Hello,

We sell robots and teaching equipment from a catalogue, to university labs and to small shops that want to try out a service robot. They keep asking for a wheeled humanoid: a head that looks about, two arms and two five-finger hands on a driven base. We expect to sell 100 a year, and each should cost us no more than €55,000 to build.

It works indoors, on smooth floors and ramps of up to 1 in 12. It should stand 1,650 mm tall when it faces people, pass doors 800 mm wide and 2,000 mm high, turn round in a 1 m aisle, and drive at 1.3 m/s or more. Our delivery lift takes 135 kg. The robot must reach shelves anywhere from 400 to 1,700 mm above the floor, carry 5 kg in each hand, and set that down at arm's length. It should also take 20 kg of boxes on a flat place on its base.

Our chargers are for 48 V. By our duty sheet the robot draws 290 W on average, and it has to run for 5 hours on a charge. When somebody presses stop, or the power fails, it mustn't collapse, roll away or let its load sink. No cable may show outside, where it would snag. Labs will swap the hands for grippers of their own, so please end each arm in a flange to ISO 9409-1-31.5-4-M5.

We assemble, wire and test in our own hall, and have a small workshop. Around us are the suppliers that any robot maker uses: foundries, moulders, printing bureaus, sheet-metal and machine shops, extruders, plastics formers and board assemblers.

Kind regards

**Design reasoning**

**Two shelves and one base**

The shelves at 400 and 1,700 mm decide the layout. From shoulder to grasp I allow 280 + 259 + 185 = 724 mm of arm. With the shoulders at 1,305 mm the top shelf is easy, but the low one lies 905 mm below them, so the body has to come down and lean out over the base.

A telescopic column is the obvious lift. It keeps the torso upright, so to reach 130 mm past the front of the base at 400 mm, the shoulders must drop to about 880 mm. The hips then travel some 420 mm, and end only about 215 mm above the deck, below which battery and wheel drives need the room. With 100 mm of overlap at each joint, that takes four moving stages. I choose one folding leg instead: a 320 mm shank and a 420 mm thigh, with driven ankle, knee and hip. With the ankle at 45 degrees and the knee at 86.5, the robot stands 1,650 mm tall. Fully straight it's 1,849 mm, which still passes the door. With ankle, knee and hip at 80, 145 and 110 degrees, the shoulders drop to about 880 mm and the torso leans 45 degrees forward.

Below, I compare four mecanum wheels with two driven wheels. Mecanum doubles the number of wheel drives, and the aisle doesn't ask for sideways travel. Two 152 mm wheels in the middle turn the base on the spot, and four castors steady it. At the foot of a 5 degree ramp the castors would lift a fixed middle wheel off the floor by 312 × 270 / 582 × tan 5° = 12.7 mm. So each wheel sits on a sprung rocker that lets it drop 13 mm.

On the ramp, 150 kg with all loads needs about 122 N, plus 29 N for rolling. That is about 5.8 N m at each wheel, and the geared servos are rated 17. At friction 0.5, each tyre must press on the floor with about 150 N.

The chassis is 6 mm steel plate, laser-cut and welded. It's heavy, but most of that is the floor plate, 24 mm above the ground, where it steadies the robot. The battery lies there too.

**Eighteen joints from four sizes**

In the standing pose the hip lies 420 × sin 41.5° = 278 mm behind the knee. I budget 31 kg from the hip up, which gives 85 N m. The thigh adds about 8, and 10 kg hanging from the shoulders adds 27, so the knee holds 120 N m. A size 32 strain wave reducer at 160:1, with a 1.4 N m motor, gives 1.4 × 160 × 0.7 = 157.

At the shoulder, 5 kg at full stretch asks 49 N × 0.724 m = 35.5 N m, and the arm itself about 15 more. Size 20 is rated 47 and peaks at 110. At the elbow the load asks 22 and the forearm with the hand about 5; size 17 is rated 24 and peaks at 37. Larger modules would cover full stretch continuously, but they'd thicken the arm and load every joint below. Setting down takes seconds, so I plan to run over the rating there, but the motors' heating is still to be worked out.

I give each arm seven axes. Six would save a module, but with seven the elbow can swing clear of a shelf while the hand keeps its place.

The wrist has to hold 49 N × 0.185 m = 9.1 N m, and about 10 with the hand. Size 14 gives 5.4, so driving the wrist directly fails. I set that module 99 mm up the forearm, and a 16 to 32 tooth belt doubles its torque. The sideways swing gets a bought gear motor inside the wrist's barrel: 0.06 × 256 × 0.7 = 10.8 N m. Either drive has under a tenth to spare, so the hand must be weighed.

Every module is hollow, with a cable tube that is 25 mm wide inside in the leg and 8 mm elsewhere, because no cable may show. The three arm sizes share bearings, brake, encoder rings and driver board. That makes 15 like boards in a robot, 1,500 a year, and the cost aim wants this. The right arm is the left one turned about, so the two share their brackets.

Each output flange has to enter the reducer's bore and also pass over two dowels. Three close fits won't go together when their distances scatter by a few hundredths. So the spigot is 0.04 mm under size, the dowel holes have a little play, and retaining compound fills both. In the leg the screws do the gripping: eight M6 at about 11.5 kN, with friction 0.15 on a 35 mm radius, hold 483 N m.

The leg's links are pairs of 7075 plates, 8 mm thick in the shank and 10 in the thigh, joined by cross ties. If the two 8 mm dowels took the whole 484 N m peak, each would carry 6.9 kN, or about 130 MPa on the 6.7 mm over which it bears in the plate. Opposite each drive an idler bearing supports the link. Its outer ring floats, so that only the drive locates the joint. At the waist a separate crossed roller ring carries the torso, and the module there only turns it.

**Hands that come off**

Tendons from the forearm would make a slim hand, but they'd have to be parted at every change of gripper. So six small screw actuators sit in the hand itself: one for each finger, and two for the thumb. Sliders in the bones curl the tips. To change a hand, one takes off its palm cover, pulls one plug and undoes four screws at the flange.

A finger's rod pulls 100 N on a lever that shortens to 6.3 mm at the ends of its swing, giving 0.63 N m. Since the 48 mm tip turns twice as far as the 31 mm bone, the fingertip presses with 0.63 / (0.031 + 2 × 0.048) = 5 N.

**Covers without moulds**

The covers, hands and small fittings come to more than sixty nylon shapes. If a mould costs €15,000 on average, that's €900,000, or €3,000 a robot over three years. At 100 a year I sinter them in PA12 instead. The large shells (lids, deck, rear housing, chest and back) are vacuum-formed ABS. The chest and rear housing lean by 3 degrees or more to leave their tools. Five covers whose bends all run parallel are laser-cut sheet, bent hot. Housings are turned, and brackets are milled from block. Castings would need their bores machined anyway.

**Stopping, wiring and building**

The stop button's two contacts each open one of two contactors in series. All drives lose their supply, and spring-applied brakes close. A leg brake holds 2.5 × 160 = 400 N m. A 14-wire trunk climbs through the leg to a fused hub in the torso, and from there short links run from board to board.

Modules are built and closed on the bench. The dowels are pressed into the reducer while its cup is still empty, so that an anvil can back them. Then the chassis, deck, leg, torso, head and arms follow in turn. For service the battery slides out over the front castors, once the front fascia, the lid and the lidar with its posts are off. The deck stays on.

**Check against the brief**

- Height: met, 1,650 mm standing.
- Doors: met, 522 mm over the bumpers with the arms hanging plumb, and 1,849 mm at the tallest.
- Aisle: met, the turning circle is about 840 mm.
- Speed: met, 1.5 m/s.
- Ramp: torque is met; grip depends on the wheel springs and is to be tested. So is the top of the ramp: the rockers let the wheels rise only 5 mm, where about 12 would keep all castors down, so the base rocks over its wheels there. The rockers must let them rise 13 mm too, which takes higher arches, and taller openings for the motors in the chassis walls.
- Mass: not shown yet. I estimate 120 kg, or 124 with the larger battery, against 135. The other changes add more, so all parts must be summed and weighed.
- Shelves: met for reach, 130 mm past the bumper at 1,700 mm and more at 400. The leg's three ranges can't all be used at once: I estimate that the base tips from 355 N m at the ankle, so the controller must limit the lean. A separate safety circuit must guard that limit, with a margin for ramp and stop to be worked out. With loads held far out, I expect ankle, knee and hip to run above rated and below peak, so such a pose can't be held for long. In an extreme lean the waist may meet nearly 101 N m, against a peak of 100, so the controller must keep the arms closer there.
- 5 kg a hand: with the upper arm hanging, the elbow bent to 60 degrees and the wrist straight, the elbow holds 27 × sin 60° = 23.4 N m of its rated 24. The forearm's share is a guess, so it must be weighed before I call that continuous. At full stretch several joints run above rated and below peak; how long they may is to be tested. A firm pinch on 5 kg is missed, since the fingertips press too lightly. Such a load must hang in hooked fingers or lie on the hands.
- 20 kg on the base: met for a crate that stands on the deck's ribs, since 196 N on just 100 mm² of them is 2 MPa, and ABS bears some 40; a point load is to be tested. Fully folded, the knee leaves only about 85 mm above the deck, and the shin less, so tall boxes limit the stoop. The leg must fold slowly there, and a pressure-sensing strip under knee and shin must stop it before it crushes a hand.
- 48 V: met for pack and supply. The buyer must tell us the chargers' end voltage, current and plug, to match the pack to them.
- Five hours at 290 W: just missed. 48 × 30 / 290 = 4.97 h from a new pack, with no reserve. A 40 Ah pack gives 48 × 40 / 290 = 6.6 h, for about 4 kg more and a larger case.
- Stop: leg, arms and wheels have brakes. The shoulder's holds 0.35 × 160 = 56 N m against 50.5 at full stretch. That leaves little to catch a moving load, so it must be enlarged. The maker must confirm that the fingers' screws lock themselves. On the ramp the wheels hold only as well as they grip, which is to be tested. The wheel springs must suit a loaded stop downhill, not just the climb. The wrist's swing has no brake, so a loaded hand sinks slowly: missed there. Its motor needs a brake above 10 / 256 = 0.04 N m, and so a longer barrel. The waist brake holds 56 N m, and in an extreme lean both loaded arms, stretched to one side, may ask nearly 2 × (35.5 + 15) = 101. So it needs a larger one of its own, above 101 / 160 = 0.63 N m, and that is to be tested.
- Cables: missed in two places. About 20 mm of each wrist camera's lead runs open between the camera and the hand, and each hand's own lead crosses the wrist yoke in an open groove. Each needs a clip-on cover.
- Flange: circle, recess and pin are met, but the threads and the outside are missed. The threads are in the hand, so a lab's gripper needs tapped holes. The flange is 44 mm across, not 40, so a gripper must centre itself in the recess. The yoke must get M5 threads and a 40 mm rim that stands out from its crossbar, and the hand through holes, with room behind them for screws and spanner.
- Cost: not costed. The shared modules, the like arms and the covers without moulds serve it.

I also leave some weak spots open. Beyond 45 degrees of wrist pitch the controller must narrow the outward swing. At shoulder roll and elbow, dowels and compound pass most of the torque from cheek to collar, not the screws. At the shoulder's peak each dowel carries 110 / 0.034 = 3.2 kN, which the cheek bears, but the compound must be tested under reversing load. The wrist yoke takes long to mill, and some sintered covers run out into slivers, which must be trimmed back.

The changes called for above aren't in the model that follows yet. Next:

1. Add the brakes, wheel springs, rockers, lean guard and leg strip: these hold up its release.
2. Add the battery, lead covers and flange: the brief demands them, so they hold it up too.
3. Sum and weigh all parts, and cost the robot from quotes.
4. Ask the buyer whether 5 kg may always hang or lie, and for the chargers' data.

design.py (build123d, millimetres) builds the pieces and their assembly, and ends with product, the parts list, where each made piece names the folder of its shop programs. Its other words: bodies: what moves as one, the first standing still; joins: how the copies of a body hold; joints: a tree, each at 0 in the pose drawn; stops: copies that meet at the end of a range; couples: gears, screws, belts and cables; rolls: how it runs on the floor; springs: their two ends; order: each copy with the way it comes from, and how far; show: about six seconds of the product at work; along: threaded on before the wire is fixed; carries: the load of its use; yearly: how many are made in a year; spec: the ratings, loads, sizes and flows of such a product; drives: what moves each axis; tools: tool points with their payload; harnesses: wires and cables with their ends, holds and runs, cut to length; tolerances: datums, sizes and fits that matter, by piece. Part 1 of 7:

FILE: design.py
"""Wheeled humanoid: differential base, folding leg, waist, two seven-axis arms with five-finger hands, and a two-axis head.

The robot faces -y and its left is +x. The origin lies on the floor under the drive axle.
"""

import math
from collections import defaultdict
from contextlib import contextmanager
from dataclasses import dataclass
from functools import cache
from itertools import accumulate

from build123d import *


# ---- Skeleton and pose
WHEEL_D, WHEEL_W = 152, 44
ANKLE_Y, ANKLE_Z = 12, 368
SHANK_L, THIGH_L, TRUNK_L = 320, 420, 396  # ankle to knee, knee to hip, hip to the shoulder line
SHOULDER_X, UPPER_L, FORE_L, FLANGE_L = 190, 280, 259, 64
NECK_Y, NECK_Z, NOD_Z = 6, 76, 140  # collar and nodding axis, from the shoulder line
ANKLE_POSE, KNEE_POSE, HIP_POSE, ROLL_POSE, ELBOW_POSE = 45, 86.5, 41.5, 9.2, 21

# ---- Base covers and deck
BASE_HALF, BASE_FRONT, BASE_REAR, BASE_BOW, BASE_CORNER = 250, 398, 372, 560, 130
FLOOR_Z, HEM_Z, SKIRT_Z, FASCIA_Z, LID_Z = 24, 28, 45, 172, 195
FASCIA_Y, ARCH_R, BASE_WALL, BUMPER_OUT = 216, 82, 3, 11
LID_WALL, HOUSING_WALL, TRIM_GAP, PAINT_FILM = 2.5, 2, 0.3, 0.06
RISER_HALF, RISER_FRONT, RISER_REAR, RISER_R = 226, 175, 140, 100
DECK_Z, DECK_T, DECK_TOP, DECK_HALF, DECK_FRONT, DECK_CORNER_Y, DECK_EDGE_R = 246, 12, 270, 247, 382, 235, 7
HOUSING_Y, STEP_Z, HOUSING_EDGE_R, COVE_R, HOUSING_DRAFT = 104, 346, 9, 16, 3
TOWER_Z, TOWER_RISE, TOWER_REAR, TOWER_FOOT, TOWER_LEAN = 440, 6.5, 258, 150, 19  # its top rises to the rear, and its sides lean in
DECK_WALL, DECK_SEAM_Y = 3.9, 85
LIDAR_Y = -346

# ---- Leg covers
SHANK_HALF, ANKLE_R, KNEE_R, CALF_R = 78, 76, 63, 45
THIGH_HALF, THIGH_KNEE_R, HIP_R, THIGH_SIDE = 100, 64, 67, 80
LEG_WALL = 2.5

# ---- Sculpted bodies. Rows: height, half width, front, back, fullness (2 is an ellipse, 6 nearly square)
TORSO_ROWS = [(-305, 52, -52, 52, 2.6), (-300, 72, -72, 72, 3), (-286, 91, -89, 89, 3.4), (-262, 102, -98, 98, 3.8), (-200, 113, -104, 102, 4), (-110, 128, -106, 104, 4),
              (-30, 139, -104, 104, 4), (5, 140, -99, 103, 3.7), (32, 133, -87, 102, 3.3), (52, 114, -70, 97, 2.9), (64, 88, -60, 88, 2.7), (70, 70, -57, 75, 2.5), (77, 65, -57, 70, 2.2),
              (86, 62, -57, 67, 2.1)]
HEAD_ROWS = [(-18, 46, -66, 44, 2.5), (-6, 58, -79, 58, 2.6), (18, 68, -87, 74, 2.7), (60, 77, -94, 93, 2.8), (110, 82, -99, 104, 2.8), (148, 80, -97, 100, 2.7),
             (174, 68, -81, 84, 2.5), (193, 46, -54, 58, 2.3), (202, 22, -26, 28, 2.1), (205, 5, -6, 6, 2)]
PALM_ROWS = [(-211, -38.5, 42, -12.6, 8.6, 5, 0.55), (-200, -39.5, 43.5, -13.4, 11.6, 5, 0.45), (-186, -40, 44, -13.8, 14.2, 4.6, 0.27), (-160, -38.5, 43, -14.5, 16, 4, 0.1), (-134, -35.5, 40, -16.5, 16.5, 3.4, 0),
             (-121, -31, 34, -17.5, 17.2, 2.9, 0), (-112, -22, 23, -18, 18, 2.3, 0), (-104, -19, 19, -18, 18, 2.1, 0)]  # height, thumb side, far side, palm, back, fullness, furrows
SHELL_WALL, SEAM, DRAFT = 2.5, 0.15, 3
FLANK_TOP, FLANK_BOTTOM, FLANK_HALF, FLANK_R, LIGHT_W = 25, -277, 90, 56, 8
SCREEN_W, SCREEN_H, SCREEN_Z, SCREEN_Y, SCREEN_LEDGE = 136, 198, -110, -100, 5.5
PACK_HALF, PACK_BACK, PACK_BOTTOM, PACK_TOP = 83, 142, -271, -21
NECK_BALL_R, NECK_FOOT_R, NECK_WAIST_ANGLE, COLLAR_R, COLLAR_TOP = 61, 65, 15, 69, NECK_Z + 3
NECK_R, SCOOP_HALF, SCOOP_Y, SCOOP_Z = 59, 26, (-76, -42), -295

# ---- Arm covers: half width across the body, half depth fore and aft
FORK_R, FORK_HALF, BARREL_HALF, UPPER_RING_Z = 38, 60, 34, -140
UPPER_RING, ELBOW_NECK, FORE_RING, FORE_END = (35, 44), (28, 25), (35.5, 34), (31.5, 29)
ELBOW_R, ELBOW_HALF, FORE_RING_Z, FORE_END_Z = 35, 44.5, -102, -196
PAD_R, PAD_X, BELT_SPAN = 29, 51, 99
ARM_WALL, RING_H = 1.8, 4

# ---- Frames of the links, as the robot stands
SHANK = Pos(0, ANKLE_Y, ANKLE_Z) * Rot(ANKLE_POSE, 0, 0)
THIGH = SHANK * Pos(0, 0, SHANK_L) * Rot(-KNEE_POSE, 0, 0)
HIP = THIGH * Pos(0, 0, THIGH_L) * Rot(HIP_POSE, 0, 0)
TORSO = HIP * Pos(0, 0, TRUNK_L)
HEAD = TORSO * Pos(0, NECK_Y, NOD_Z)
X, Y, Z = Vector(1, 0, 0), Vector(0, 1, 0), Vector(0, 0, 1)
UP, DOWN = (Align.CENTER, Align.CENTER, Align.MIN), (Align.CENTER, Align.CENTER, Align.MAX)
BOTH, SIDES, HALF_TURN = (1, -1), (("left", 1), ("right", -1)), Rot(0, 0, 180)
PITCH = {2: 0.4, 2.5: 0.45, 3: 0.5, 4: 0.7, 5: 0.8, 6: 1, 8: 1.25, 10: 1.5}
CLEAR = {2: 2.4, 2.5: 2.9, 3: 3.4, 4: 4.5, 5: 5.5, 6: 6.6, 8: 9, 10: 11}


def arm_frames(side):
    """Shoulder, upper arm, elbow, forearm and wrist. The right arm is the left one turned about, so the two share their pieces."""
    shoulder = TORSO * Rot(0, 0, 90 - 90 * side) * Pos(SHOULDER_X, 0, 0)
    upper = shoulder * Rot(0, -ROLL_POSE, 0)
    elbow = upper * Pos(0, 0, -UPPER_L)
    fore = elbow * Rot(-side * ELBOW_POSE, 0, 0)
    return shoulder, upper, elbow, fore, fore * Pos(0, 0, -FORE_L)


# ---- Features that many pieces use
def facing(point, way, x=None):
    """A place whose z points along way."""
    return Plane(point, x_dir=x, z_dir=way).location


def polar(r, angle):
    return r * math.cos(math.radians(angle)), r * math.sin(math.radians(angle))


def circle_of(pcd, count, z, way=Z, start=0):
    """Places on a bolt circle about z."""
    return [facing((*polar(pcd / 2, start + 360 * k / count), z), way) for k in range(count)]


def moved(frame, places, lift=0):
    """Places carried into a frame, and lifted along their own axes."""
    return [frame * place * Pos(0, 0, lift) for place in places]


def lifted(places, lift):
    return moved(Pos(), places, lift)


def block(xs, ys, zs, mode=Mode.ADD):
    add(Solid.make_box(abs(xs[1] - xs[0]), abs(ys[1] - ys[0]), abs(zs[1] - zs[0]), Plane((min(xs), min(ys), min(zs)))), mode=mode)


def bosses(places, d, depth, mode=Mode.ADD):
    """Round bosses that reach from each place down its axis."""
    add([place * Solid.make_cylinder(d / 2, depth, Plane((0, 0, -depth))) for place in places], mode=mode)


def holes(places, d, depth):
    bosses(places, d, depth, Mode.SUBTRACT)


def tapped(places, d, depth, blind=True):
    """Tapped holes; a blind one is drilled two pitches deeper."""
    holes(places, d, depth)
    if blind:
        holes(places, round(d - PITCH[d] + 0.001, 1 if d > 3 else 2), depth + 2 * PITCH[d])


def countersunk(places, d, depth):
    """Clearance holes with the seat of an ISO 10642 head."""
    holes(places, CLEAR[d], depth)
    add([place * Solid.make_cone(0.13 * d, 1.13 * d, d, Plane((0, 0, -d))) for place in places], mode=Mode.SUBTRACT)


def turned(*corners, mode=Mode.ADD):
    """A body of revolution about z from its corners (diameter, z), or (diameter, z, chamfer)."""
    points, outline = [Vector(c[0] / 2, 0, c[1]) for c in corners], []
    for k, (corner, point) in enumerate(zip(corners, points)):
        neighbours = (points[k - 1], points[(k + 1) % len(points)])
        outline += [point + (other - point).normalized() * corner[2] for other in neighbours] if len(corner) > 2 else [point]
    revolve(Face(Wire.make_polygon(outline)), Axis.Z, mode=mode)


def ring(outer, inner, z0, z1, edge=None, mode=Mode.ADD):
    broken = (edge,) if edge else ()
    turned((inner, z0), (outer, z0, *broken), (outer, z1, *broken), (inner, z1), mode=mode)


def prism(sketch, plane, start, end, mode=Mode.ADD):
    """A sketch extruded between two offsets of a plane."""
    extrude(plane.offset(start) * sketch, end - start, dir=plane.z_dir, mode=mode)


def outline(*corners):
    """A sketch from its corners (u, v), or (u, v, radius)."""
    with BuildSketch() as sketch:
        area = sum(a[0] * b[1] - a[1] * b[0] for a, b in zip(corners, corners[1:] + corners[:1]))
        Polygon(*[c[:2] for c in (corners if area > 0 else corners[::-1])], align=None)
        for u, v, radius in (c for c in corners if len(c) > 2):
            fillet(sketch.vertices().sort_by_distance((u, v, 0))[0], radius)
    return sketch.sketch


def oblong(us, vs, radius):
    """A rectangle with round corners."""
    with BuildSketch() as sketch:
        with Locations((sum(us) / 2, sum(vs) / 2)):
            RectangleRounded(abs(us[1] - us[0]), abs(vs[1] - vs[0]), radius)
    return sketch.sketch


def link_outline(r0, r1, length):
    """Two circles, one at the origin and one up v, joined by their tangents."""
    lean = math.degrees(math.asin((r0 - r1) / length))
    (u0, v0), (u1, v1) = polar(r0, lean), polar(r1, lean)
    with BuildSketch() as sketch:
        with BuildLine():
            ThreePointArc((-u0, v0), (0, -r0), (u0, v0))
            Line((u0, v0), (u1, length + v1))
            ThreePointArc((u1, length + v1), (0, length + r1), (-u1, length + v1))
            Line((-u1, length + v1), (-u0, v0))
        make_face()
    return sketch.sketch


def section_points(z, half, front, back, fullness, crown=0, start=95):
    """Round a closed outline across z. With a crown it is widest at y = 0, and falls away from there by that angle at least."""
    points, middle = [], 0 if crown else (front + back) / 2
    for k in range(32):
        u, v = polar(1, start + 360 * k / 32)
        reach = (abs(u) ** fullness + abs(v) ** fullness) ** (-1 / fullness)
        y = middle + (back - middle if v > 0 else middle - front) * v * reach
        points.append(Vector((half - abs(y) * math.tan(math.radians(crown))) * u * reach, y, z))
    return points


def loop(points):
    return Wire([Edge.make_spline(points, periodic=True, parameters=list(range(len(points) + 1)))])


def section(*row):
    return loop(section_points(*row))


def even(rows, count=26):
    """Rows at even steps, on curves that pass through the given ones and never overshoot them."""
    steps = [math.hypot(b[0] - a[0], max(abs(v - u) for u, v in zip(a[1:4], b[1:4]))) for a, b in zip(rows, rows[1:])]
    rates = [[(v - u) / h for u, v in zip(a, b)] for a, b, h in zip(rows, rows[1:], steps)]
    slopes = [rates[0], *([2 * p * q / (p + q) if p * q > 0 else 0 for p, q in zip(a, b)] for a, b in zip(rates, rates[1:])), rates[-1]]
    out = []
    for i in range(count):
        s, k = i * sum(steps) / (count - 1), 0
        while k < len(steps) - 1 and s > steps[k]:
            s, k = s - steps[k], k + 1
        t, h = s / steps[k], steps[k]
        out.append([(1 + 2 * t) * (1 - t) ** 2 * a + t * (1 - t) ** 2 * h * p + t * t * (3 - 2 * t) * b + t * t * (t - 1) * h * q
                    for a, b, p, q in zip(rows[k], rows[k + 1], slopes[k], slopes[k + 1])])
    return out


def sculpted(rows, wall=0):
    """A smooth solid lofted up z through rows; with wall, the room that much inside it."""
    inner = []
    for k, (z, half, front, back, fullness) in enumerate(rows):
        before, after = rows[max(k - 1, 0)], rows[min(k + 1, len(rows) - 1)]
        lean = math.atan2(after[1] - before[1], after[0] - before[0])
        inset = wall * math.cos(lean)
        inner.append((z + wall * math.sin(lean), half - inset, front + inset, back - inset, fullness))
    return Solid.make_loft([section(*row) for row in even(inner)])


def tapered(*levels):
    """A solid lofted through rounded rectangles: (z, half width, half depth, corner radius)."""
    return Solid.make_loft([(Pos(0, 0, z) * oblong((-u, u), (-v, v), r)).wire() for z, u, v, r in levels])


# ---- The skin: outer bodies from which the covers are cut. With wall, each gives the room inside it.
def base_plan(inset=0, front=BASE_FRONT, rear=BASE_REAR, half=BASE_HALF):
    """Straight sides, bowed ends and large corners."""
    half, bow = half - inset, BASE_BOW - inset
    sag = bow - math.sqrt(bow ** 2 - half ** 2)
    y0, y1 = inset - front, rear - inset
    with BuildSketch() as plan:
        with BuildLine():
            ThreePointArc((-half, y0 + sag), (0, y0), (half, y0 + sag))
            Line((half, y0 + sag), (half, y1 - sag))
            ThreePointArc((half, y1 - sag), (0, y1), (-half, y1 - sag))
            Line((-half, y1 - sag), (-half, y0 + sag))
        make_face()
        fillet(plan.vertices(), BASE_CORNER - inset)
    return plan.sketch


def deck_plan(inset=0):
    half, bow = DECK_HALF - inset, BASE_BOW - inset
    corner = inset - DECK_FRONT + bow - math.sqrt(bow ** 2 - half ** 2)
    with BuildSketch() as plan:
        with BuildLine():
            ThreePointArc((-half, corner), (0, inset - DECK_FRONT), (half, corner))
            Line((half, corner), (half, DECK_CORNER_Y - inset / 3))
            ThreePointArc((half, DECK_CORNER_Y - inset / 3), (0, BASE_REAR - inset), (-half, DECK_CORNER_Y - inset / 3))
            Line((-half, DECK_CORNER_Y - inset / 3), (-half, corner))
        make_face()
        fillet(plan.vertices().group_by(Axis.Y)[-1], 24 - inset)
        fillet(plan.vertices().group_by(Axis.Y)[0], BASE_CORNER - inset)
    return plan.sketch


def deck_block(top, edge, wall):
    """On the deck's plan. Its walls lean in, to leave the forming tool."""
    foot = DECK_Z + DECK_T + TRIM_GAP
    with BuildPart() as body:
        with BuildSketch(Plane.XY.offset(foot)):
            add(deck_plan())
            if wall:
                offset(amount=-wall)
        extrude(amount=top - foot, taper=HOUSING_DRAFT)
        fillet(body.edges().group_by(Axis.Z)[-1], edge - wall)
    return body.part


@cache
def deck_body(wall=0):
    return deck_block(DECK_TOP - wall, DECK_EDGE_R, wall)


@cache
def housing_body(wall=0):
    """The deck sweeps up through a cove into the stepped housing at its rear, and one round edge runs along both."""
    slope = lambda angle: math.tan(math.radians(angle))
    step_z, deck_z, low, high = STEP_Z - 1.25 * wall, DECK_TOP - wall, STEP_Z - 20, 2 * TOWER_Z - STEP_Z  # the step is stretched less, and stays thicker
    inset = lambda z: wall + (z - DECK_Z - DECK_T) * slope(HOUSING_DRAFT)
    half = lambda z: TOWER_FOOT - wall - (z - STEP_Z) * slope(TOWER_LEAN)
    roof = lambda y: TOWER_Z - wall + (y - HOUSING_Y) * slope(TOWER_RISE)
    ridge = TOWER_REAR - inset(roof(TOWER_REAR))
    with BuildPart() as tower:
        prism(outline((-half(low), low), (half(low), low), (half(high), high), (-half(high), high)), Plane.XZ, -BASE_REAR, 0)
        prism(outline((0, low), (TOWER_REAR - inset(low), low), (ridge, roof(ridge)), (0, roof(0))), Plane.YZ, -BASE_HALF, BASE_HALF, Mode.INTERSECT)
        fillet(tower.edges().filter_by_position(Axis.Z, STEP_Z, high), HOUSING_EDGE_R - wall)
    with BuildPart() as body:
        add([deck_block(step_z, HOUSING_EDGE_R, wall), tower.part])
        fillet(body.faces().filter_by(Axis.Z).sort_by(Axis.Z)[-1].inner_wires()[0].edges(), 3 + wall)
        prism(outline((-500, deck_z), (HOUSING_Y + inset(deck_z), deck_z, COVE_R + wall), (HOUSING_Y + inset(high), high), (-500, high)), Plane.YZ, -300, 300, Mode.SUBTRACT)
        fillet(body.edges().filter_by_position(Axis.Z, deck_z - 0.1, deck_z + 0.1).sort_by(Axis.Y)[0], DECK_EDGE_R - wall)
    return body.part


def shank_outline(inset=0):
    """Straight along the shin; the calf runs in under the knee."""
    ankle, knee = ANKLE_R - inset, KNEE_R - inset
    with BuildSketch() as side:
        add(link_outline(ankle, knee, SHANK_L))
        split(bisect_by=Plane.YZ, keep=Keep.BOTTOM)
        add(link_outline(ankle, CALF_R - inset, SHANK_L))
        with Locations((0, SHANK_L)):
            Circle(knee)
        fillet(side.vertices().sort_by_distance((knee, SHANK_L - knee, 0))[0], 20 + inset)
    return side.sketch


@cache
def shank_body(wall=0):
    with BuildPart() as body:
        prism(shank_outline(wall), Plane.YZ, wall - SHANK_HALF, SHANK_HALF - wall)
        fillet(body.edges().filter_by(Axis.X, reverse=True), 8 - wall)
    return body.part


def thigh_outline(inset=0):
    return link_outline(THIGH_KNEE_R - inset, HIP_R - inset, THIGH_L)


@cache
def thigh_body(wall=0):
    with BuildPart() as body:
        prism(thigh_outline(wall), Plane.YZ, wall - THIGH_HALF, THIGH_HALF - wall)
        chamfer(body.edges().filter_by(Axis.X, reverse=True), 8 - 0.6 * wall)
        fillet([edge for edge in body.edges() if edge.bounding_box().size.X < 0.1], 6 - wall)
    return body.part


@cache
def torso_body(wall=0):
    """It falls away from the seam by the forming tools' draft, and its wall is as even as a formed sheet."""
    rows, loops = [section_points(*row, DRAFT) for row in even(TORSO_ROWS, 32)], []
    for row, below, above in zip(rows, rows[:1] + rows, rows[1:] + rows[-1:]):
        points = [row[k] - (row[k + 1] - row[k - 1]).cross(above[k] - below[k]).normalized() * wall for k in range(-1, len(row) - 1)]
        loops.append(loop([Vector(p.X, p.Y, points[0].Z if row in (below, above) else p.Z) for p in points[1:] + points[:1]]))
    low, rise = TORSO_ROWS[0][0] + wall + 0.1, 200 * math.tan(math.radians(DRAFT))
    with BuildPart() as body:
        add(Solid.make_loft(loops))
        prism(outline((-200, low + rise), (0, low), (200, low + rise), (200, low - 20), (-200, low - 20)), Plane.YZ, -200, 200, Mode.SUBTRACT)
    return body.part


@cache
def pack_body(wall=0):
    corners = [(wall - PACK_HALF, PACK_BOTTOM + wall), (PACK_HALF - wall, PACK_BOTTOM + wall), (PACK_HALF - wall, PACK_TOP - wall), (wall - PACK_HALF, PACK_TOP - wall)]
    with BuildPart() as body:
        extrude(Plane.XZ.offset(wall - PACK_BACK) * outline(*corners), 92 - 2 * wall, taper=-DRAFT)
        fillet(body.edges(), 12 - wall)
    return body.part


@cache
def head_body(wall=0):
    return sculpted(HEAD_ROWS, wall)


def fork_body(radius, half, end, end_z, edge, wall):
    """A limb that begins as a fork about y: round over the axis, with bowed cheeks that close in toward the ring at end_z."""
    r, (end_u, end_v), low = radius - wall, (v - wall for v in end), end_z - bool(wall)
    tangent = math.degrees(math.atan2(low, end_u) + math.acos(r / math.hypot(end_u, low)))
    u, v = polar(r, tangent)
    with BuildPart() as body:
        with BuildSketch(Plane.XZ):
            with BuildLine():
                ThreePointArc((u, v), (0, r), (-u, v))
                Polyline((-u, v), (-end_u, low), (end_u, low), (u, v))
            make_face()
        extrude(amount=half + 5, both=True)
        with BuildSketch(Plane.YZ):
            with BuildLine():
                for s in BOTH:
                    ThreePointArc((s * end_v, low), (s * (half - wall), 0), (s * (half - wall - 1.5), radius + 4))
                Line((end_v, low), (-end_v, low))
                Line((half - wall - 1.5, radius + 4), (wall + 1.5 - half, radius + 4))
            make_face()
        extrude(amount=radius + 5, both=True, mode=Mode.INTERSECT)
        fillet([e for e in body.edges().filter_by(Axis.Y, reverse=True) if e.center().Z > low + 1], edge - wall)
    return body.part


@cache
def shoulder_fork_body(wall=0):
    return fork_body(FORK_R, FORK_HALF, UPPER_RING, UPPER_RING_Z + RING_H / 2, 15, wall)


@cache
def elbow_fork_body(wall=0):
    return fork_body(ELBOW_R, ELBOW_HALF, FORE_RING[::-1], FORE_RING_Z + RING_H / 2, 7, wall).rotate(Axis.Z, 90)


@cache
def upper_arm_body(wall=0):
    """From the twist ring down to the elbow's barrel, about the elbow."""
    top = UPPER_L + UPPER_RING_Z - RING_H / 2 - 0.6
    with BuildPart() as body:
        Cylinder(ELBOW_R - wall, 2 * (ELBOW_NECK[0] + 0.5 + wall), rotation=(0, 90, 0))
        add(tapered((8, ELBOW_NECK[0] - 1 - wall, ELBOW_NECK[1] - 1 - wall, 9 - wall), (45, ELBOW_NECK[0] + 0.5 - wall, ELBOW_NECK[1] + 1 - wall, 12 - wall),
                    (top + bool(wall), UPPER_RING[0] - wall, UPPER_RING[1] - wall, 15 - wall)))
    return body.part


@cache
def forearm_body(wall=0):
    top = FORE_RING_Z - RING_H / 2 - 0.6
    return tapered((FORE_END_Z + wall, FORE_END[0] - wall, FORE_END[1] - wall, 6 - wall), (top + bool(wall), FORE_RING[0] - wall, FORE_RING[1] - wall, 7 - wall))


# ---- The list of pieces, and the book in which the fitting of each copy is kept
PIECES, PLACES, BODIES = {}, defaultdict(list), defaultdict(list, base=[])
JOINS, JOINTS, DRIVES, COUPLES, STOPS, SPRINGS, TOOLS, HARNESSES = ([] for _ in range(8))
STEPS = [[]]
ALU, HARD_ALU, STEEL, SHAFT_STEEL, NYLON = "aluminium 6061-T6", "aluminium 7075-T6", "mild steel S235", "alloy steel 42CrMo4", "PA12"
GRIP_RUBBER, BUMPER_RUBBER = "rubber NBR", "rubber EPDM"
SILVER, WHITE, GREY, DARK, BLACK = "#a9abad paint", "#e2e2e6 paint", "#58595c paint", "#2e2f32 paint", "#1b1b1c paint"
GLOW, ANODISED, BLACK_ANODISED = "#a678f5 plastic", "anodised aluminium", "#1d1d1f anodised"


def made(name, material, finish, **more):
    PIECES[name] = {"folder": name.lower().replace(" ", "_"), "material": material, "finish": finish, **more}
    return cache


def bought(name, sold_as, material, finish, grams, **more):
    PIECES[name] = {"bought": sold_as, "material": material, "finish": finish, "grams": grams, **more}
    return cache


def point(frame, *at):
    return [round(v, 4) for v in (frame * Pos(*at)).position]


def heading(frame, way):
    return [round(v, 6) for v in (frame * Pos(*way)).position - frame.position]


def threads(places, d, depth):
    return [{"male": False, "d": d, "pitch": PITCH[d], "from": point(p, 0, 0, 0), "to": point(p, 0, 0, -depth)} for p in places]


def copy_of(piece, body, place):
    PLACES[piece].append(place)
    BODIES[body].append(f"{piece}-{len(PLACES[piece])}")
    return BODIES[body][-1]


def step(copies, frame, way, travel):
    STEPS[-1].append({"put": list(copies), **({"from": heading(frame, way), "travel": travel} if STEPS[-1] else {})})
    return copies


def put(piece, body, place, way=Z, travel=120, **joins):
    """Fits one copy, which comes from way in its own frame. Each further word is a join: glue="Housing-1"."""
    name, = step([copy_of(piece, body, place)], place, way, travel)
    JOINS.extend([name, other, how] for how, others in joins.items() for other in ([others] if isinstance(others, str) else others))
    return name


def put_all(piece, body, places, way=Z, travel=120):
    """Fits several copies that come from the same side."""
    return step([copy_of(piece, body, place) for place in places], places[0], way, travel)


def put_unit(parts, place, way=Z, travel=120):
    """Fits the parts of one bought unit, each given with its body."""
    return step([copy_of(piece, body, place) for piece, body in parts], place, way, travel)


SCREW_NAMES = {"ISO4017": "Hexagon screw", "ISO4762": "Cap screw", "ISO10642": "Countersunk screw", "ISO7380": "Button screw", "ISO4026": "Set screw", "TAPPING": "Tapping screw"}


def screws(size, body, frame, places, reach=0, beside=None):
    """Drives screws, each along its own axis; those that point the same way make one step. They come down a well that is reach deep, or are brought in from beside.

    Every machine screw goes in with medium thread locker."""
    standard, thread = size.split()
    piece, lots = f"{SCREW_NAMES[standard]} {thread}", defaultdict(list)
    PIECES[piece] = {"bought": size, "finish": "blackened steel"}
    for place in moved(frame, places):
        lots[tuple(round(v, 3) for v in heading(place, Z))].append(place)
    travel = float(thread.split("x")[1]) + 4 + reach
    for lot in lots.values():
        copies = put_all(piece, body, lot, Z, travel)
        if beside:
            STEPS[-1][-1] = {"put": copies, "path": [heading(lot[0], travel * Z), heading(frame, beside)]}


@contextmanager
def bench(name, frame, way, travel=150):
    """What is fitted inside is built aside first, and then comes from way."""
    STEPS.append([])
    yield
    steps = STEPS.pop()
    STEPS[-1].append({"group": name, "steps": steps})
    step([f"@{name}"], frame, way, travel)


def hinge(name, on, moves, frame, axis, span=None, kind="hinge", **more):
    JOINTS.append({"name": name, "type": kind, "on": on, "moves": moves, "at": point(frame, 0, 0, 0), "axis": heading(frame, axis), **({"range": list(span)} if span else {}), **more})


# ---- Standard parts
CAP_HEADS = {2: (3.8, 1.5), 2.5: (4.5, 2), 3: (5.5, 2.5), 4: (7, 3), 5: (8.5, 4), 6: (10, 5), 8: (13, 6)}  # head and key
BUTTON_HEADS = {2.5: (4.7, 1.3, 1.5), 3: (5.7, 1.65, 2), 4: (7.6, 2.2, 2.5), 5: (9.5, 2.75, 3)}  # head, height and key
SUNK_KEYS = {3: 2, 4: 2.5, 5: 3, 6: 4, 8: 5}


def key_socket(across, top, depth):
    with BuildSketch() as hexagon:
        RegularPolygon(across / 2, 6, major_radius=False)
    prism(hexagon.sketch, Plane.XY, top - depth, top, Mode.SUBTRACT)


def make_cap_screw(d, length):
    head, key = CAP_HEADS[d]
    with BuildPart() as screw:
        turned((0, -length), (d, -length, 0.6 * PITCH[d]), (d, 0), (head, 0), (head, d, d / 10), (0, d))
        key_socket(key, d, 0.55 * d)
    return screw.part


def make_hexagon_screw(d, length):
    with BuildPart() as screw:
        turned((0, -length), (d, -length, 0.6 * PITCH[d]), (d, 0), (0, 0))
        with BuildSketch():
            RegularPolygon(CAP_HEADS[d][0] / 2, 6, major_radius=False)
        extrude(amount=0.7 * d)
    return screw.part


def make_countersunk_screw(d, length):
    with BuildPart() as screw:
        turned((0, -length), (d, -length, 0.6 * PITCH[d]), (d, -0.62 * d), (2.24 * d, 0), (0, 0))
        key_socket(SUNK_KEYS[d], 0, 0.44 * d)
    return screw.part


def make_button_screw(d, length):
    head, height, key = BUTTON_HEADS[d]
    with BuildPart() as screw:
        turned((0, -length), (d, -length, 0.6 * PITCH[d]), (d, 0), (head, 0), (head, height), (0, height))
        fillet(screw.edges().filter_by(GeomType.CIRCLE).sort_by(Axis.Z)[-1], 0.8 * height)
        key_socket(key, height, 0.6 * height)
    return screw.part


def make_set_screw(d, length):
    with BuildPart() as screw:
        ring(d, 0, -length, 0, 0.6 * PITCH[d])
        key_socket(d / 2, 0, d / 2)
    return screw.part


def make_tapping_screw(d, length):
    with BuildPart() as screw:
        turned((0, -length), (0.2 * d, -length), (d, 0.8 * d - length), (d, 0), (1.9 * d, 0), (1.9 * d, 0.83 * d, 0.33 * d), (0, 0.83 * d))
        with Locations((0, 0, 0.83 * d)), PolarLocations(0, 2, angular_range=180):
            Box(d, 0.2 * d, 0.45 * d, align=DOWN, mode=Mode.SUBTRACT)
    return screw.part


def plain_ring(outer, inner, z0, z1, edge=None):
    with BuildPart() as part:
        ring(outer, inner, z0, z1, edge)
    return part.part


def make_dowel(d, length):
    return plain_ring(d, 0, 0, length, d / 10)


def dowel(size, body, place, way=Z, **joins):
    PIECES[f"Dowel {size}"] = {"bought": f"ISO2338 {size}"}
    return put(f"Dowel {size}", body, place, way, float(size.split("x")[1]) + 2, **joins)


def dowels(size, body, places, host, through=None):
    """Several that are pressed into one piece from the same side. Anaerobic retaining compound fills their play in the piece that they go through."""
    PIECES[f"Dowel {size}"] = {"bought": f"ISO2338 {size}"}
    names = put_all(f"Dowel {size}", body, places, Z, float(size.split("x")[1]) + 2)
    JOINS.extend([name, host, "press"] for name in names)
    JOINS.extend([name, through, "glue"] for name in names if through)


def inner_ring(bore, outside, width):
    rim = bore + (outside - bore) / 3
    with BuildPart() as part:
        ring(rim, bore, 0, width)
        ring(rim + 1, rim - 1, width / 2 - 0.8, width / 2 + 0.8, mode=Mode.SUBTRACT)  # raceway
    return part.part


def outer_ring(bore, outside, width):
    """With its balls and seals, which stand back from the faces."""
    seal, race = bore + (outside - bore) / 3 + 0.2, outside - (outside - bore) / 3
    with BuildPart() as part:
        turned((seal, 0.3), (race, 0.3), (race, 0), (outside, 0, 0.2), (outside, width, 0.2), (race, width), (race, width - 0.3), (seal, width - 0.3))
        ring(race, seal - 1.16, width / 2 - 0.78, width / 2 + 0.78)
    return part.part


BEARINGS = {"6702": (15, 21, 4), "6803": (17, 26, 5), "6807": (35, 47, 7), "6810": (50, 65, 7), "wrist": (25, 41, 8)}


@bought("Bearing 6702 inner ring", "ball bearing 6702-2RS, 15 x 21 x 4", "bearing steel", "bright steel", 1.3)
def make_bearing_6702_inner_ring():
    return inner_ring(*BEARINGS["6702"])


@bought("Bearing 6702 outer ring", "ball bearing 6702-2RS, 15 x 21 x 4", "bearing steel", "bright steel", 2.3)
def make_bearing_6702_outer_ring():
    return outer_ring(*BEARINGS["6702"])


@bought("Bearing 6803 inner ring", "ball bearing 6803-2RS, 17 x 26 x 5, 2.6 kN, static 1.6 kN", "bearing steel", "bright steel", 3)
def make_bearing_6803_inner_ring():
    return inner_ring(*BEARINGS["6803"])


@bought("Bearing 6803 outer ring", "ball bearing 6803-2RS, 17 x 26 x 5, 2.6 kN, static 1.6 kN", "bearing steel", "bright steel", 5)
def make_bearing_6803_outer_ring():
    return outer_ring(*BEARINGS["6803"])


@bought("Bearing 6807 inner ring", "ball bearing 6807-2RS, 35 x 47 x 7", "bearing steel", "bright steel", 11)
def make_bearing_6807_inner_ring():
    return inner_ring(*BEARINGS["6807"])


@bought("Bearing 6807 outer ring", "ball bearing 6807-2RS, 35 x 47 x 7", "bearing steel", "bright steel", 18)
def make_bearing_6807_outer_ring():
    return outer_ring(*BEARINGS["6807"])


@bought("Bearing 6810 inner ring", "thin section bearing 50 x 65 x 7, radial, 6.1 kN", "bearing steel", "bright steel", 20)
def make_bearing_6810_inner_ring():
    return inner_ring(*BEARINGS["6810"])


@bought("Bearing 6810 outer ring", "thin section bearing 50 x 65 x 7, radial, 6.1 kN", "bearing steel", "bright steel", 32)
def make_bearing_6810_outer_ring():
    return outer_ring(*BEARINGS["6810"])


@bought("Bearing wrist inner ring", "thin section bearing 25 x 41 x 8, four-point, 2.9 kN", "bearing steel", "bright steel", 14)
def make_bearing_wrist_inner_ring():
    return inner_ring(*BEARINGS["wrist"])


@bought("Bearing wrist outer ring", "thin section bearing 25 x 41 x 8, four-point, 2.9 kN", "bearing steel", "bright steel", 24)
def make_bearing_wrist_outer_ring():
    return outer_ring(*BEARINGS["wrist"])


def bearing(size, inner_body, outer_body, place, way=Z, travel=60):
    return put_unit([(f"Bearing {size} inner ring", inner_body), (f"Bearing {size} outer ring", outer_body)], place, way, travel)


# ---- Joint modules. z = 0 is the face of the output bearing
GLUE_GAP, PRESS, BEARING_FIT, SLIP = 0.04, 0.03, 0.01, 0.04  # on the diameter


@dataclass(frozen=True)
class Core:
    """What lies round the hollow shaft. The three arm sizes share one set."""
    name: str
    bearing: str
    tube: tuple  # outside, bore
    bush: tuple  # in the rotor shaft's tail, which carries the tube: outside, length
    seal: tuple  # the V-ring on the tube: outside, fitted height
    wall: float  # of the housing's front and the brake seat's floor
    brake: tuple  # diameter, length, bolt circle, screw, its length
    tracks: tuple  # mean diameters of the output's and the rotor's encoder track
    board: tuple  # diameter, thickness, room above it
    lead_r: float  # where the motor's leads rise to the board
    window: float  # width of the opening for the bus plug
    lid_screw: tuple  # diameter, length, standard
    key: tuple  # the housing's dowel: diameter, length, how deep it sits
    sockets: tuple  # x of the mouths of the bus's two sockets: the way in, and the way on through the hollow shaft
    dowel_play: float  # of the holes that slide over a pair of dowels
    dowel_zone: float  # diameter of the zone in which the axis of each lies


@dataclass(frozen=True)
class Drive:
    size: int  # of the strain wave gear: its pitch circle in tenths of an inch
    ratio: int
    od: float
    body: int  # diameter of the motor housing
    race: float  # width of the output bearing's inner ring
    cup: float
    spline: float
    bolts: tuple  # of the reducer: circle, count, screw, its length, height of its seat
    hub: float
    output: tuple  # circle, count, screw
    dowels: tuple  # the two on that circle that pass the torque: diameter, length, how deep they sit, angle
    flange: float
    pilot: float
    motor: tuple  # diameter, stack, end winding, stator bore, rotor bore, slots
    collar: float  # middle of the clamp that carries it
    rated: float
    core: Core

    teeth_d = property(lambda s: 2.54 * s.size)
    dowel_hole = property(lambda s: s.dowels[0] + s.core.dowel_play)
    gear_end = property(lambda s: s.race + s.cup)
    face = property(lambda s: s.gear_end - 1.5)  # of the housing
    spline_pilot = property(lambda s: round(s.teeth_d + s.bolts[2]))
    stack = property(lambda s: s.gear_end + s.core.wall + 1.3 + s.motor[2])
    coil_end = property(lambda s: s.stack + s.motor[1] + s.motor[2])
    front_bearing = property(lambda s: s.gear_end + 0.5 + 0.3 * s.core.wall)
    rear_bearing = property(lambda s: s.stack + s.motor[1] + 2.2)
    floor = property(lambda s: s.coil_end + 0.8)
    parting = property(lambda s: s.floor + 1.5)
    brake_z = property(lambda s: s.floor + s.core.wall + 1)
    brake_end = property(lambda s: s.brake_z + s.core.brake[1])
    board_z = property(lambda s: s.brake_end + CARRIER_H)
    board_top = property(lambda s: s.board_z + s.core.board[1])
    lid_z = property(lambda s: s.board_top + s.core.board[2])
    length = property(lambda s: s.lid_z + s.core.wall - 0.9)
    lid_seat = property(lambda s: min(s.length, s.lid_z + 2))
    lid_pcd = property(lambda s: (s.body + s.motor[0]) / 2)


CARRIER_H, STUB_SHOULDER, SHAFT_FLAT, BUSH_FLOOR, COLLAR_T = 4.5, 2.5, 0.4, -1, 12
SHAFT_TAIL, ENCODER_SEAT, ENCODER_STEP = 1.5, (1.9, 3.1), 0.6  # past the brake; the step on the tube's diameter, against which its encoder ring lies
JOURNAL_UNDER, JOURNAL_OVERRUN = 0.08, 1.5  # the tube's journal is ground under size, because the bush closes when it is pressed in, and longer than the bush
ARM_CORE = Core("Arm", "6702", (10, 8), (11, 6), (16, 4.5), 2.5, (39, 7, 34, 2, 16), (14, 22), (39.4, 1.2, 6), 17, 14, (2.5, 30, "ISO7380"), (3, 6, 4.5), (17.4, -9.3), 0.03, 0.03)
LEG_CORE = Core("Leg", "6807", (28, 25), (30, 10), (37, 6), 4, (82, 12, 74, 3, 22), (34, 46), (84, 1.6, 11.5), 37, 32, (3, 40, "ISO4762"), (5, 8, 5), (36, -26), 0.08, 0.05)
D14 = Drive(14, 100, 50, 50, 6, 11, 5, (44, 6, 3, 16, 4), 34, (27, 4, 3), (3, 10, 4, 0), 3, 18, (40, 8, 3.6, 25.5, 17, 12), 31, 5.4, ARM_CORE)
D17 = Drive(17, 120, 60, 60, 7, 12.5, 5.5, (54, 6, 3, 16, 6.5), 42, (34, 4, 4), (4, 12, 4.5, 90), 3, 18, (50, 10, 4, 35, 26, 18), 32.7, 24, ARM_CORE)
D20 = Drive(20, 160, 70, 60, 8, 29, 7.5, (62, 12, 3, 35, 5), 52, (42, 4, 5), (5, 14, 6.5, 0), 3, 18, (50, 14, 4, 35, 26, 18), 49, 47, ARM_CORE)
D32 = Drive(32, 160, 110, 98, 12, 38, 14, (100, 8, 5, 50, 6.5), 84, (70, 8, 6), (8, 30, 9.5, 90), 13, 44, (85, 13, 5.5, 63, 51, 18), 72, 157, LEG_CORE)
LEG_PEAK = 484  # N m, the reducer's repeated peak; the motor gives 4.4 x 160 x 0.7 = 493
RIM_D = {14: 51.6, 17: 61.6, 20: D20.od, 32: 118}  # of each housing's front
RIM_END = {14: D14.collar - COLLAR_T / 2, 17: D17.collar - COLLAR_T / 2, 20: 44, 32: 62}  # where it steps down: the shoulder that lies against its clamp
RIM_BOLTS = [Pos(*polar(109 / 2, s * (33.75 + 22.5 * k)), RIM_END[32]) for s in BOTH for k in range(6)]  # in the leg housing's shoulder
LEAD_ANGLE, BRAKE_LEAD_ANGLE, BOARD_SCREW_ANGLES = 120, 300, (50, 145, 230, 325)
KEY_ANGLE, MOUNT_DEPTH = 180, 12


def reducer_bolts(d, z):
    return circle_of(d.bolts[0], d.bolts[1], z, -Z, 180 / d.bolts[1])


def mount_bolts(d):
    """Tapped holes in the leg reducer's face, between its own screws."""
    return circle_of(d.bolts[0], d.bolts[1], 0.5, -Z)


def output_bolts(d, grip=0):
    """Where the screws of a link that is grip thick stand on the output flange."""
    return circle_of(d.output[0], d.output[1], -d.flange - grip, -Z, 180 / d.output[1])


def output_dowels(d, grip=0):
    """Where the output's dowels come out of a link that is grip thick."""
    return circle_of(d.output[0], 2, -d.flange - grip, -Z, d.dowels[3])


def lid_bolts(d, z):
    return circle_of(d.lid_pcd, 6 if d is D32 else 3, z, Z, 30 if d is D32 else 35)


def board_bolts(core, z):
    return [Pos(*polar(core.brake[2] / 2, angle), z) for angle in BOARD_SCREW_ANGLES[::1 if core is LEG_CORE else 2]]


def key_place(d):
    """The dowel in the housing's side, which clocks the module in its clamp."""
    return facing((*polar(d.body / 2, KEY_ANGLE), d.collar), (*polar(1, KEY_ANGLE), 0))


def drive_flat(bore, z0, z1):
    """The flat in a hub's bore, by which the rotor shaft drives it."""
    half = math.sqrt(bore * SHAFT_FLAT) + 0.3
    block((bore / 2 - SHAFT_FLAT, bore / 2 + 0.3), (-half, half), (z0, z1))


def circular_spline(d):
    """The rigid ring gear with the outer race and lip seal of the crossed roller bearing, as they come."""
    with BuildPart() as part:
        turned((d.hub + 0.3, 0.5), (d.od, 0.5, 0.5), (d.od, d.gear_end - d.spline, 0.3), (d.od - 1, d.gear_end - d.spline), (d.od, d.gear_end - d.spline + 0.3), (d.od, d.face, 0.3),
               (d.spline_pilot - SLIP, d.face), (d.spline_pilot - SLIP, d.gear_end, 0.3), (d.teeth_d + 0.1, d.gear_end), (d.teeth_d + 0.1, d.gear_end - d.spline),
               (d.teeth_d + 2, d.gear_end - d.spline), (d.teeth_d + 2, d.race + 0.5), (d.hub + 0.3, d.race + 0.5 if d.hub > d.teeth_d else d.race - 0.5))
        holes(reducer_bolts(d, 0), CLEAR[d.bolts[2]], d.gear_end)
        holes(reducer_bolts(d, 0), CAP_HEADS[d.bolts[2]][0] + 0.9, d.bolts[4])
        if d is D32:
            holes(mount_bolts(d), d.bolts[2], MOUNT_DEPTH)
    return part.part


def flexspline(d):
    """The thin toothed cup on the inner race of the crossed roller bearing; its fine teeth are drawn smooth"""
    outer, inner = d.teeth_d - 0.2, d.teeth_d - 1.4
    with BuildPart() as part:
        turned((d.pilot, 0, 0.3), (d.hub, 0, 0.3), (d.hub, d.race - 0.6), (outer - 10, d.race - 0.6), (outer - 10, d.race + 0.8), (outer, d.race + 0.8, 0.6), (outer, d.gear_end), (inner, d.gear_end),
               (inner, d.race + 1.5, 0.3), (outer - 10, d.race + 1.5), (outer - 10, d.race + 3.5), (d.pilot, d.race + 3.5))
        holes(lifted(output_bolts(d), -d.flange), d.output[2], d.race - 0.5)
        holes(output_dowels(d, -d.flange), d.dowels[0], d.dowels[2])
    return part.part


def wave_generator(d):
    """The cam in its thin ball bearing; the few tenths of its ellipse aren't drawn"""
    outer, low, top, bore = d.teeth_d - 1.7, d.gear_end - d.spline, d.gear_end - 0.2, BEARINGS[d.core.bearing][0] - 1
    with BuildPart() as part:
        turned((bore, low), (outer, low, 0.3), (outer, top, 0.3), (0.92 * outer, top), (0.92 * outer, top - 1.5), (0.8 * outer, top - 1.5), (0.8 * outer, top), (bore, top, 0.3))
        drive_flat(bore, low, top - 0.5)
    return part.part


def stator(d):
    od, stack, _, bore, _, slots = d.motor
    with BuildPart() as part:
        ring(od, bore, 0, stack)
        with PolarLocations(bore / 2, slots):
            Box(2.4, 1.2, stack, align=UP, mode=Mode.SUBTRACT)
    return part.part


def windings(d):
    od, stack, tall, bore, _, _ = d.motor
    with BuildPart() as part:
        ring(od - 3.2, bore + 2.6, -tall, 0, 0.5)
        ring(od - 3.2, bore + 2.6, stack, stack + tall, 0.5)
    return part.part


def rotor(d):
    return plain_ring(d.motor[3] - 1, d.motor[4], -1, d.motor[1] + 1, 0.3)


def motor_housing(d):
    seat = BEARINGS[d.core.bearing][1] + GLUE_GAP
    recess, inside, bore = d.gear_end + 0.5, d.gear_end + 0.5 + d.core.wall, d.motor[0] + GLUE_GAP
    rim = [(RIM_D[d.size], d.face, 0.5), (RIM_D[d.size], RIM_END[d.size], 0.2), (d.body - SLIP, RIM_END[d.size])]
    with BuildPart() as part:
        turned((seat - 1.6, recess), (d.spline_pilot, recess), (d.spline_pilot, d.face, 0.3), *rim, (d.body - SLIP, d.parting, 0.5), (bore, d.parting, 0.3),
               (bore, d.stack), (bore - 1.6, d.stack), (bore - 1.6, inside + 0.3), (seat, inside + 0.3, 0.3), (seat, d.front_bearing), (seat - 1.6, d.front_bearing))
        tapped(reducer_bolts(d, d.face), d.bolts[2], d.bolts[3] + d.bolts[4] - d.face + 1)
        tapped(lid_bolts(d, d.parting), d.core.lid_screw[0], round(d.core.lid_screw[1] - d.lid_seat + d.parting + 1))
        holes([key_place(d)], d.core.key[0], (d.body - bore) / 2 + 1)
        if d is D32:
            tapped(RIM_BOLTS, 5, 9.5)
    return part.part


def rotor_shaft(d):
    journal, _, width = BEARINGS[d.core.bearing]
    hub, seat, bore, nose, tail = journal - 1 - GLUE_GAP, d.motor[4] - GLUE_GAP, d.core.bush[0], d.gear_end - d.spline, d.brake_end + SHAFT_TAIL
    fit, shoulder = journal + BEARING_FIT, journal + 1.6
    with BuildPart() as part:
        turned((bore, nose), (hub, nose, 0.3), (hub, d.gear_end - 0.2), (fit, d.gear_end - 0.2, 0.2), (fit, d.front_bearing + width), (shoulder, d.front_bearing + width),
               (shoulder, d.stack - 1.8), (seat + 2, d.stack - 1.8), (seat + 2, d.stack - 1), (seat, d.stack - 1),
               *([(seat, d.rear_bearing - 1, 0.3), (shoulder, d.rear_bearing - 1), (shoulder, d.rear_bearing)] if seat > shoulder + 1 else [(seat, d.rear_bearing, 0.2)]),
               (fit, d.rear_bearing), (fit, d.brake_z + 0.5, 0.2), (hub, d.brake_z + 0.5), (hub, d.brake_end + 0.3, 0.2), (journal - 2 - GLUE_GAP, d.brake_end + 0.3),
               (journal - 2 - GLUE_GAP, tail, 0.2), (bore, tail))
        for span in ((nose, d.gear_end - 0.5), (d.brake_z + 0.8, tail)):
            block((hub / 2 - SHAFT_FLAT, hub), (-hub, hub), span, Mode.SUBTRACT)
    return part.part

def brake_seat(d):
    """The cup behind the motor, with the rear bearing in its floor. z = 0 is the housing's rear face."""
    core, (_, seat, width) = d.core, BEARINGS[d.core.bearing]
    floor, brake_z, lid_z, board_z, spring = (z - d.parting for z in (d.floor, d.brake_z, d.lid_z, d.board_z, d.rear_bearing + width + 0.5))
    with BuildPart() as part:
        turned((seat + 0.02, floor, 0.3), (d.motor[0], floor, 0.3), (d.motor[0], 0), (d.body - 0.2, 0, 0.3), (d.body - 0.2, lid_z, 0.3), (d.motor[0], lid_z, 0.3), (d.motor[0], brake_z),
               (seat - 2.4, brake_z), (seat - 2.4, spring), (seat + 0.02, spring))
        holes(lid_bolts(d, lid_z), CLEAR[core.lid_screw[0]], lid_z)
        tapped(board_bolts(core, brake_z), core.brake[3], core.wall + 1, blind=False)
        holes([Pos(*polar(min(core.lead_r + 1.5, d.motor[0] / 2 - 3.8), LEAD_ANGLE), brake_z)], {50: 6, 60: 9, 98: 6}[d.body], core.wall + 1)
        block((0, d.body), (-core.window / 2, core.window / 2), (board_z - 3, lid_z), Mode.SUBTRACT)
    return part.part


def rear_cover(d, stub=None, reach=0, boss=0):
    """The lid, with the hollow stub of an idler bearing that stands reach off its face, and thickened by boss under it."""
    face, rim, hole, spigot = d.length - d.lid_z, d.lid_seat - d.lid_z, d.core.tube[1] + 1, 1.5 if stub else 0.4
    thick = face + boss
    raised = [(d.lid_pcd - 7, rim), (d.lid_pcd - 7, thick)] if thick > rim else []
    with BuildPart() as part:
        turned((hole, 0), (d.motor[0] - 1.6 - 2 * spigot, 0), (d.motor[0] - 1.6, -spigot), (d.motor[0] - SLIP, -spigot), (d.motor[0] - SLIP, 0), (d.body - 0.2, 0), (d.body - 0.2, rim, 0.3), *raised, (hole, thick))
        if stub:
            journal, _, width = BEARINGS[stub]
            turned((hole, thick), (journal + 2, thick), (journal + 2, face + reach), (journal + BEARING_FIT, face + reach), (journal + BEARING_FIT, face + reach + width, 0.4), (hole, face + reach + width))
        holes(lid_bolts(d, rim), CLEAR[d.core.lid_screw[0]], rim)
    return part.part


def output_flange(d):
    """It slides into the flexspline's bore and over its dowels, and the link's screws clamp it. Its mouth flares for the leg's braided trunk; in the arms it takes a bush."""
    (outer, bore), tip = d.core.tube, -d.flange - 1.5
    mouth = [(outer + GLUE_GAP, 0), (bore, 0), (bore, BUSH_FLOOR), (d.pilot - 3, tip)] if d is D32 else [(outer + GLUE_GAP, BUSH_FLOOR), (d.pilot - 3, BUSH_FLOOR), (d.pilot - 3, tip)]
    with BuildPart() as part:
        turned(*mouth, (d.pilot - SLIP, tip, 0.3), (d.pilot - SLIP, -d.flange), (d.hub - 1, -d.flange, 0.3), (d.hub - 1, 0, 0.3), (d.pilot - GLUE_GAP, 0),
               (d.pilot - GLUE_GAP, 4, 0.3), (outer + GLUE_GAP, 4, 0.3))
        holes(output_bolts(d), CLEAR[d.output[2]], d.flange)
        holes(output_dowels(d), d.dowel_hole, d.flange)
    return part.part


@made("Cable bush", NYLON, "white plastic")
def make_cable_bush():
    """A trumpet, over which the twisting wires leave an arm module."""
    outer, spigot, bore, tip = D14.pilot - 3.1, ARM_CORE.tube[0] - 0.3, ARM_CORE.tube[1] - 0.4, -D14.flange - 1.5
    with BuildPart() as part:
        turned((bore, 0), (spigot, 0), (spigot, BUSH_FLOOR), (outer, BUSH_FLOOR), (outer, tip), (outer - 1.6, tip), (bore + 1.6, tip + 1.2), (bore, BUSH_FLOOR - 0.8))
    return part.part


def cable_tube(d):
    """Glued into the output flange; its far end runs in the bush in the rotor shaft, beside the encoder ring."""
    (outer, bore), (shoulder, end) = d.core.tube, (round(d.brake_end + z, 1) for z in ENCODER_SEAT)
    journal, start = outer - JOURNAL_UNDER, shoulder - d.core.bush[1] - JOURNAL_OVERRUN
    with BuildPart() as part:
        turned((bore, 0), (outer, 0), (outer, start), (journal, start), (journal, shoulder), (outer - ENCODER_STEP, shoulder), (outer - ENCODER_STEP, end), (bore, end))
    return part.part


def tube_bush(core):
    return plain_ring(core.bush[0] + 2 * PRESS, core.tube[0] + 0.06, -core.bush[1], 0, 0.2)


SEAL_SQUEEZE = 0.4


def tube_seal(core):
    """Stretched over the cable tube; its lip, at z = 0, runs on the wave generator and keeps the grease from brake and encoders."""
    (outer, height), bore = core.seal, core.tube[0] - 2 * SEAL_SQUEEZE
    with BuildPart() as part:
        turned((bore, -height), (outer, -height), (outer, -height / 2), (bore + 2.5, -height / 2), (outer, 0), (outer, SEAL_SQUEEZE), (outer - 1, SEAL_SQUEEZE), (bore, 0.6 - height / 2))
    return part.part


def output_encoder(core):
    return plain_ring(core.tracks[0] + 3, core.tube[0] - ENCODER_STEP + GLUE_GAP, *ENCODER_SEAT)


def brake_coil(core):
    """Coil body, springs, armature and cover plate, with a notch that the motor's leads pass."""
    (od, length, _, screw, _), bore = core.brake, BEARINGS[core.bearing][0] + 3
    with BuildPart() as part:
        turned((bore, 0), (od, 0, 0.3), (od, length, 0.3), (bore, length), (bore, length - 1), (0.72 * od, length - 1), (0.72 * od, 0.6 * length), (bore, 0.6 * length))
        holes(board_bolts(core, length), CLEAR[screw], length)
        holes([Pos(*polar(core.lead_r + 1.5, LEAD_ANGLE), length)], 8, length)
    return part.part


def brake_disc(core):
    (od, length, *_), bore = core.brake, BEARINGS[core.bearing][0] - 1
    with BuildPart() as part:
        ring(bore + 3, bore, 0.5, length - 0.5)
        ring(0.72 * od - 1, bore, 0.6 * length + 0.1, length - 1.1)
        drive_flat(bore, 1, length - 0.5)
    return part.part


def rotor_encoder(core):
    bore, track = BEARINGS[core.bearing][0] - 2, core.tracks[1]
    with BuildPart() as part:
        turned((bore, 0.3), (track + 3, 0.3), (track + 3, ENCODER_SEAT[1]), (track - 3, ENCODER_SEAT[1]), (track - 3, SHAFT_TAIL), (bore, SHAFT_TAIL))
    return part.part


def board_carrier(core):
    """A ring on the brake, with the posts on which the driver board stands."""
    with BuildPart() as part:
        ring(2 * core.lead_r - 5, 2 * core.lead_r - 8, 0, 1.5)
        for post in [Pos(*polar(core.brake[2] / 2, angle), CARRIER_H) for angle in BOARD_SCREW_ANGLES]:
            bosses([post], core.brake[3] + 3.4, CARRIER_H)
        holes(board_bolts(core, CARRIER_H), CLEAR[core.brake[3]], CARRIER_H)
    return part.part


def driver_board(core):
    diameter, thick, _ = core.board
    with BuildPart() as board:
        ring(diameter, core.tube[1] + 1, 0, thick)
        holes(board_bolts(core, thick), core.brake[3] + 0.2, thick)
        holes([Pos(*polar(core.lead_r, angle), thick) for angle in (LEAD_ANGLE, BRAKE_LEAD_ANGLE)], 5 if core is LEG_CORE else 3, thick)  # the leads rise through these
        if core is LEG_CORE:  # for the pegs of its sockets and the motor's leads
            holes([p for x in core.sockets for p in moved(Pos(x - 4.6, 0, thick), pairs(0, 6.85))], 3, thick)
            holes([Pos(x, core.lead_r + 0.2, thick) for x in (-4.8, 0, 4.8)], 1.5, thick)
    return board.part


REDUCERS = {14: "strain wave reducer, short cup 14, 100 to 1, 5.4 N m, peak 19, hollow, with sealed crossed roller bearing",
            17: "strain wave reducer, short cup 17, 120 to 1, 27 N m at most on average, peak 37, hollow, with sealed crossed roller bearing",
            20: "strain wave reducer, high-torque cup 20, 160 to 1, 52 N m, peak 120, hollow, with sealed crossed roller bearing",
            32: "strain wave reducer, high-torque cup 32, 160 to 1, 178 N m, peak 484, hollow, with sealed crossed roller bearing"}
MOTORS = {14: "frameless torque motor 40 x 8, bore 17, 0.1 N m, 48 V", 17: "frameless torque motor 50 x 10, bore 26, 0.31 N m, 48 V",
          20: "frameless torque motor 50 x 14, bore 26, 0.42 N m, 48 V", 32: "frameless torque motor 85 x 13, bore 51, 1.4 N m, peak 4.4, 48 V"}


@bought("Circular spline 14", REDUCERS[14], "bearing steel", "blackened steel", 95)
def make_circular_spline_14():
    return circular_spline(D14)


@bought("Flexspline 14", REDUCERS[14], "alloy steel", "bright steel", 45, threads=threads(output_bolts(D14, -D14.flange), D14.output[2], D14.race - 0.5))
def make_flexspline_14():
    return flexspline(D14)


@bought("Wave generator 14", REDUCERS[14], "bearing steel", "bright steel", 22)
def make_wave_generator_14():
    return wave_generator(D14)


@bought("Stator 14", MOTORS[14], "laminated silicon steel", "steel", 30)
def make_stator_14():
    return stator(D14)


@bought("Windings 14", MOTORS[14], "copper, potted", "copper", 26)
def make_windings_14():
    return windings(D14)


@bought("Rotor 14", MOTORS[14], "steel ring with neodymium magnets", "nickel", 16)
def make_rotor_14():
    return rotor(D14)


@made("Motor housing 14", ALU, BLACK_ANODISED)
def make_motor_housing_14():
    return motor_housing(D14)


@made("Rotor shaft 14", SHAFT_STEEL, "bright steel")
def make_rotor_shaft_14():
    return rotor_shaft(D14)


@made("Output flange 14", HARD_ALU, "aluminium")
def make_output_flange_14():
    return output_flange(D14)


@made("Cable tube 14", ALU, ANODISED)
def make_cable_tube_14():
    return cable_tube(D14)


@bought("Circular spline 17", REDUCERS[17], "bearing steel", "blackened steel", 150)
def make_circular_spline_17():
    return circular_spline(D17)


@bought("Flexspline 17", REDUCERS[17], "alloy steel", "bright steel", 78, threads=threads(output_bolts(D17, -D17.flange), D17.output[2], D17.race - 0.5))
def make_flexspline_17():
    return flexspline(D17)


@bought("Wave generator 17", REDUCERS[17], "bearing steel", "bright steel", 36)
def make_wave_generator_17():
    return wave_generator(D17)


@bought("Stator 17", MOTORS[17], "laminated silicon steel", "steel", 50)
def make_stator_17():
    return stator(D17)


@bought("Windings 17", MOTORS[17], "copper, potted", "copper", 47)
def make_windings_17():
    return windings(D17)


@bought("Rotor 17", MOTORS[17], "steel ring with neodymium magnets", "nickel", 35)
def make_rotor_17():
    return rotor(D17)


@made("Motor housing 17", ALU, BLACK_ANODISED)
def make_motor_housing_17():
    return motor_housing(D17)


@made("Rotor shaft 17", SHAFT_STEEL, "bright steel")
def make_rotor_shaft_17():
    return rotor_shaft(D17)


@made("Output flange 17", HARD_ALU, "aluminium")
def make_output_flange_17():
    return output_flange(D17)


@made("Cable tube 17", ALU, ANODISED)
def make_cable_tube_17():
    return cable_tube(D17)


@bought("Circular spline 20", REDUCERS[20], "bearing steel", "blackened steel", 380)
def make_circular_spline_20():
    return circular_spline(D20)


@bought("Flexspline 20", REDUCERS[20], "alloy steel", "bright steel", 135, threads=threads(output_bolts(D20, -D20.flange), D20.output[2], D20.race - 0.5))
def make_flexspline_20():
    return flexspline(D20)


@bought("Wave generator 20", REDUCERS[20], "bearing steel", "bright steel", 75)
def make_wave_generator_20():
    return wave_generator(D20)


@bought("Stator 20", MOTORS[20], "laminated silicon steel", "steel", 69)
def make_stator_20():
    return stator(D20)


@bought("Windings 20", MOTORS[20], "copper, potted", "copper", 55)
def make_windings_20():
    return windings(D20)


@bought("Rotor 20", MOTORS[20], "steel ring with neodymium magnets", "nickel", 46)
def make_rotor_20():
    return rotor(D20)


@made("Motor housing 20", ALU, BLACK_ANODISED)
def make_motor_housing_20():
    return motor_housing(D20)


@made("Rotor shaft 20", SHAFT_STEEL, "bright steel")
def make_rotor_shaft_20():
    return rotor_shaft(D20)


@made("Output flange 20", HARD_ALU, "aluminium")
def make_output_flange_20():
    return output_flange(D20)


@made("Cable tube 20", ALU, ANODISED)
def make_cable_tube_20():
    return cable_tube(D20)


@bought("Circular spline 32", REDUCERS[32], "bearing steel", "blackened steel", 1330, threads=threads(mount_bolts(D32), D32.bolts[2], MOUNT_DEPTH))
def make_circular_spline_32():
    return circular_spline(D32)


@bought("Flexspline 32", REDUCERS[32], "alloy steel", "bright steel", 520, threads=threads(output_bolts(D32, -D32.flange), D32.output[2], D32.race - 0.5))
def make_flexspline_32():
    return flexspline(D32)


@bought("Wave generator 32", REDUCERS[32], "bearing steel", "bright steel", 370)
def make_wave_generator_32():
    return wave_generator(D32)


@bought("Stator 32", MOTORS[32], "laminated silicon steel", "steel", 175)
def make_stator_32():
    return stator(D32)


@bought("Windings 32", MOTORS[32], "copper, potted", "copper", 150)
def make_windings_32():
    return windings(D32)
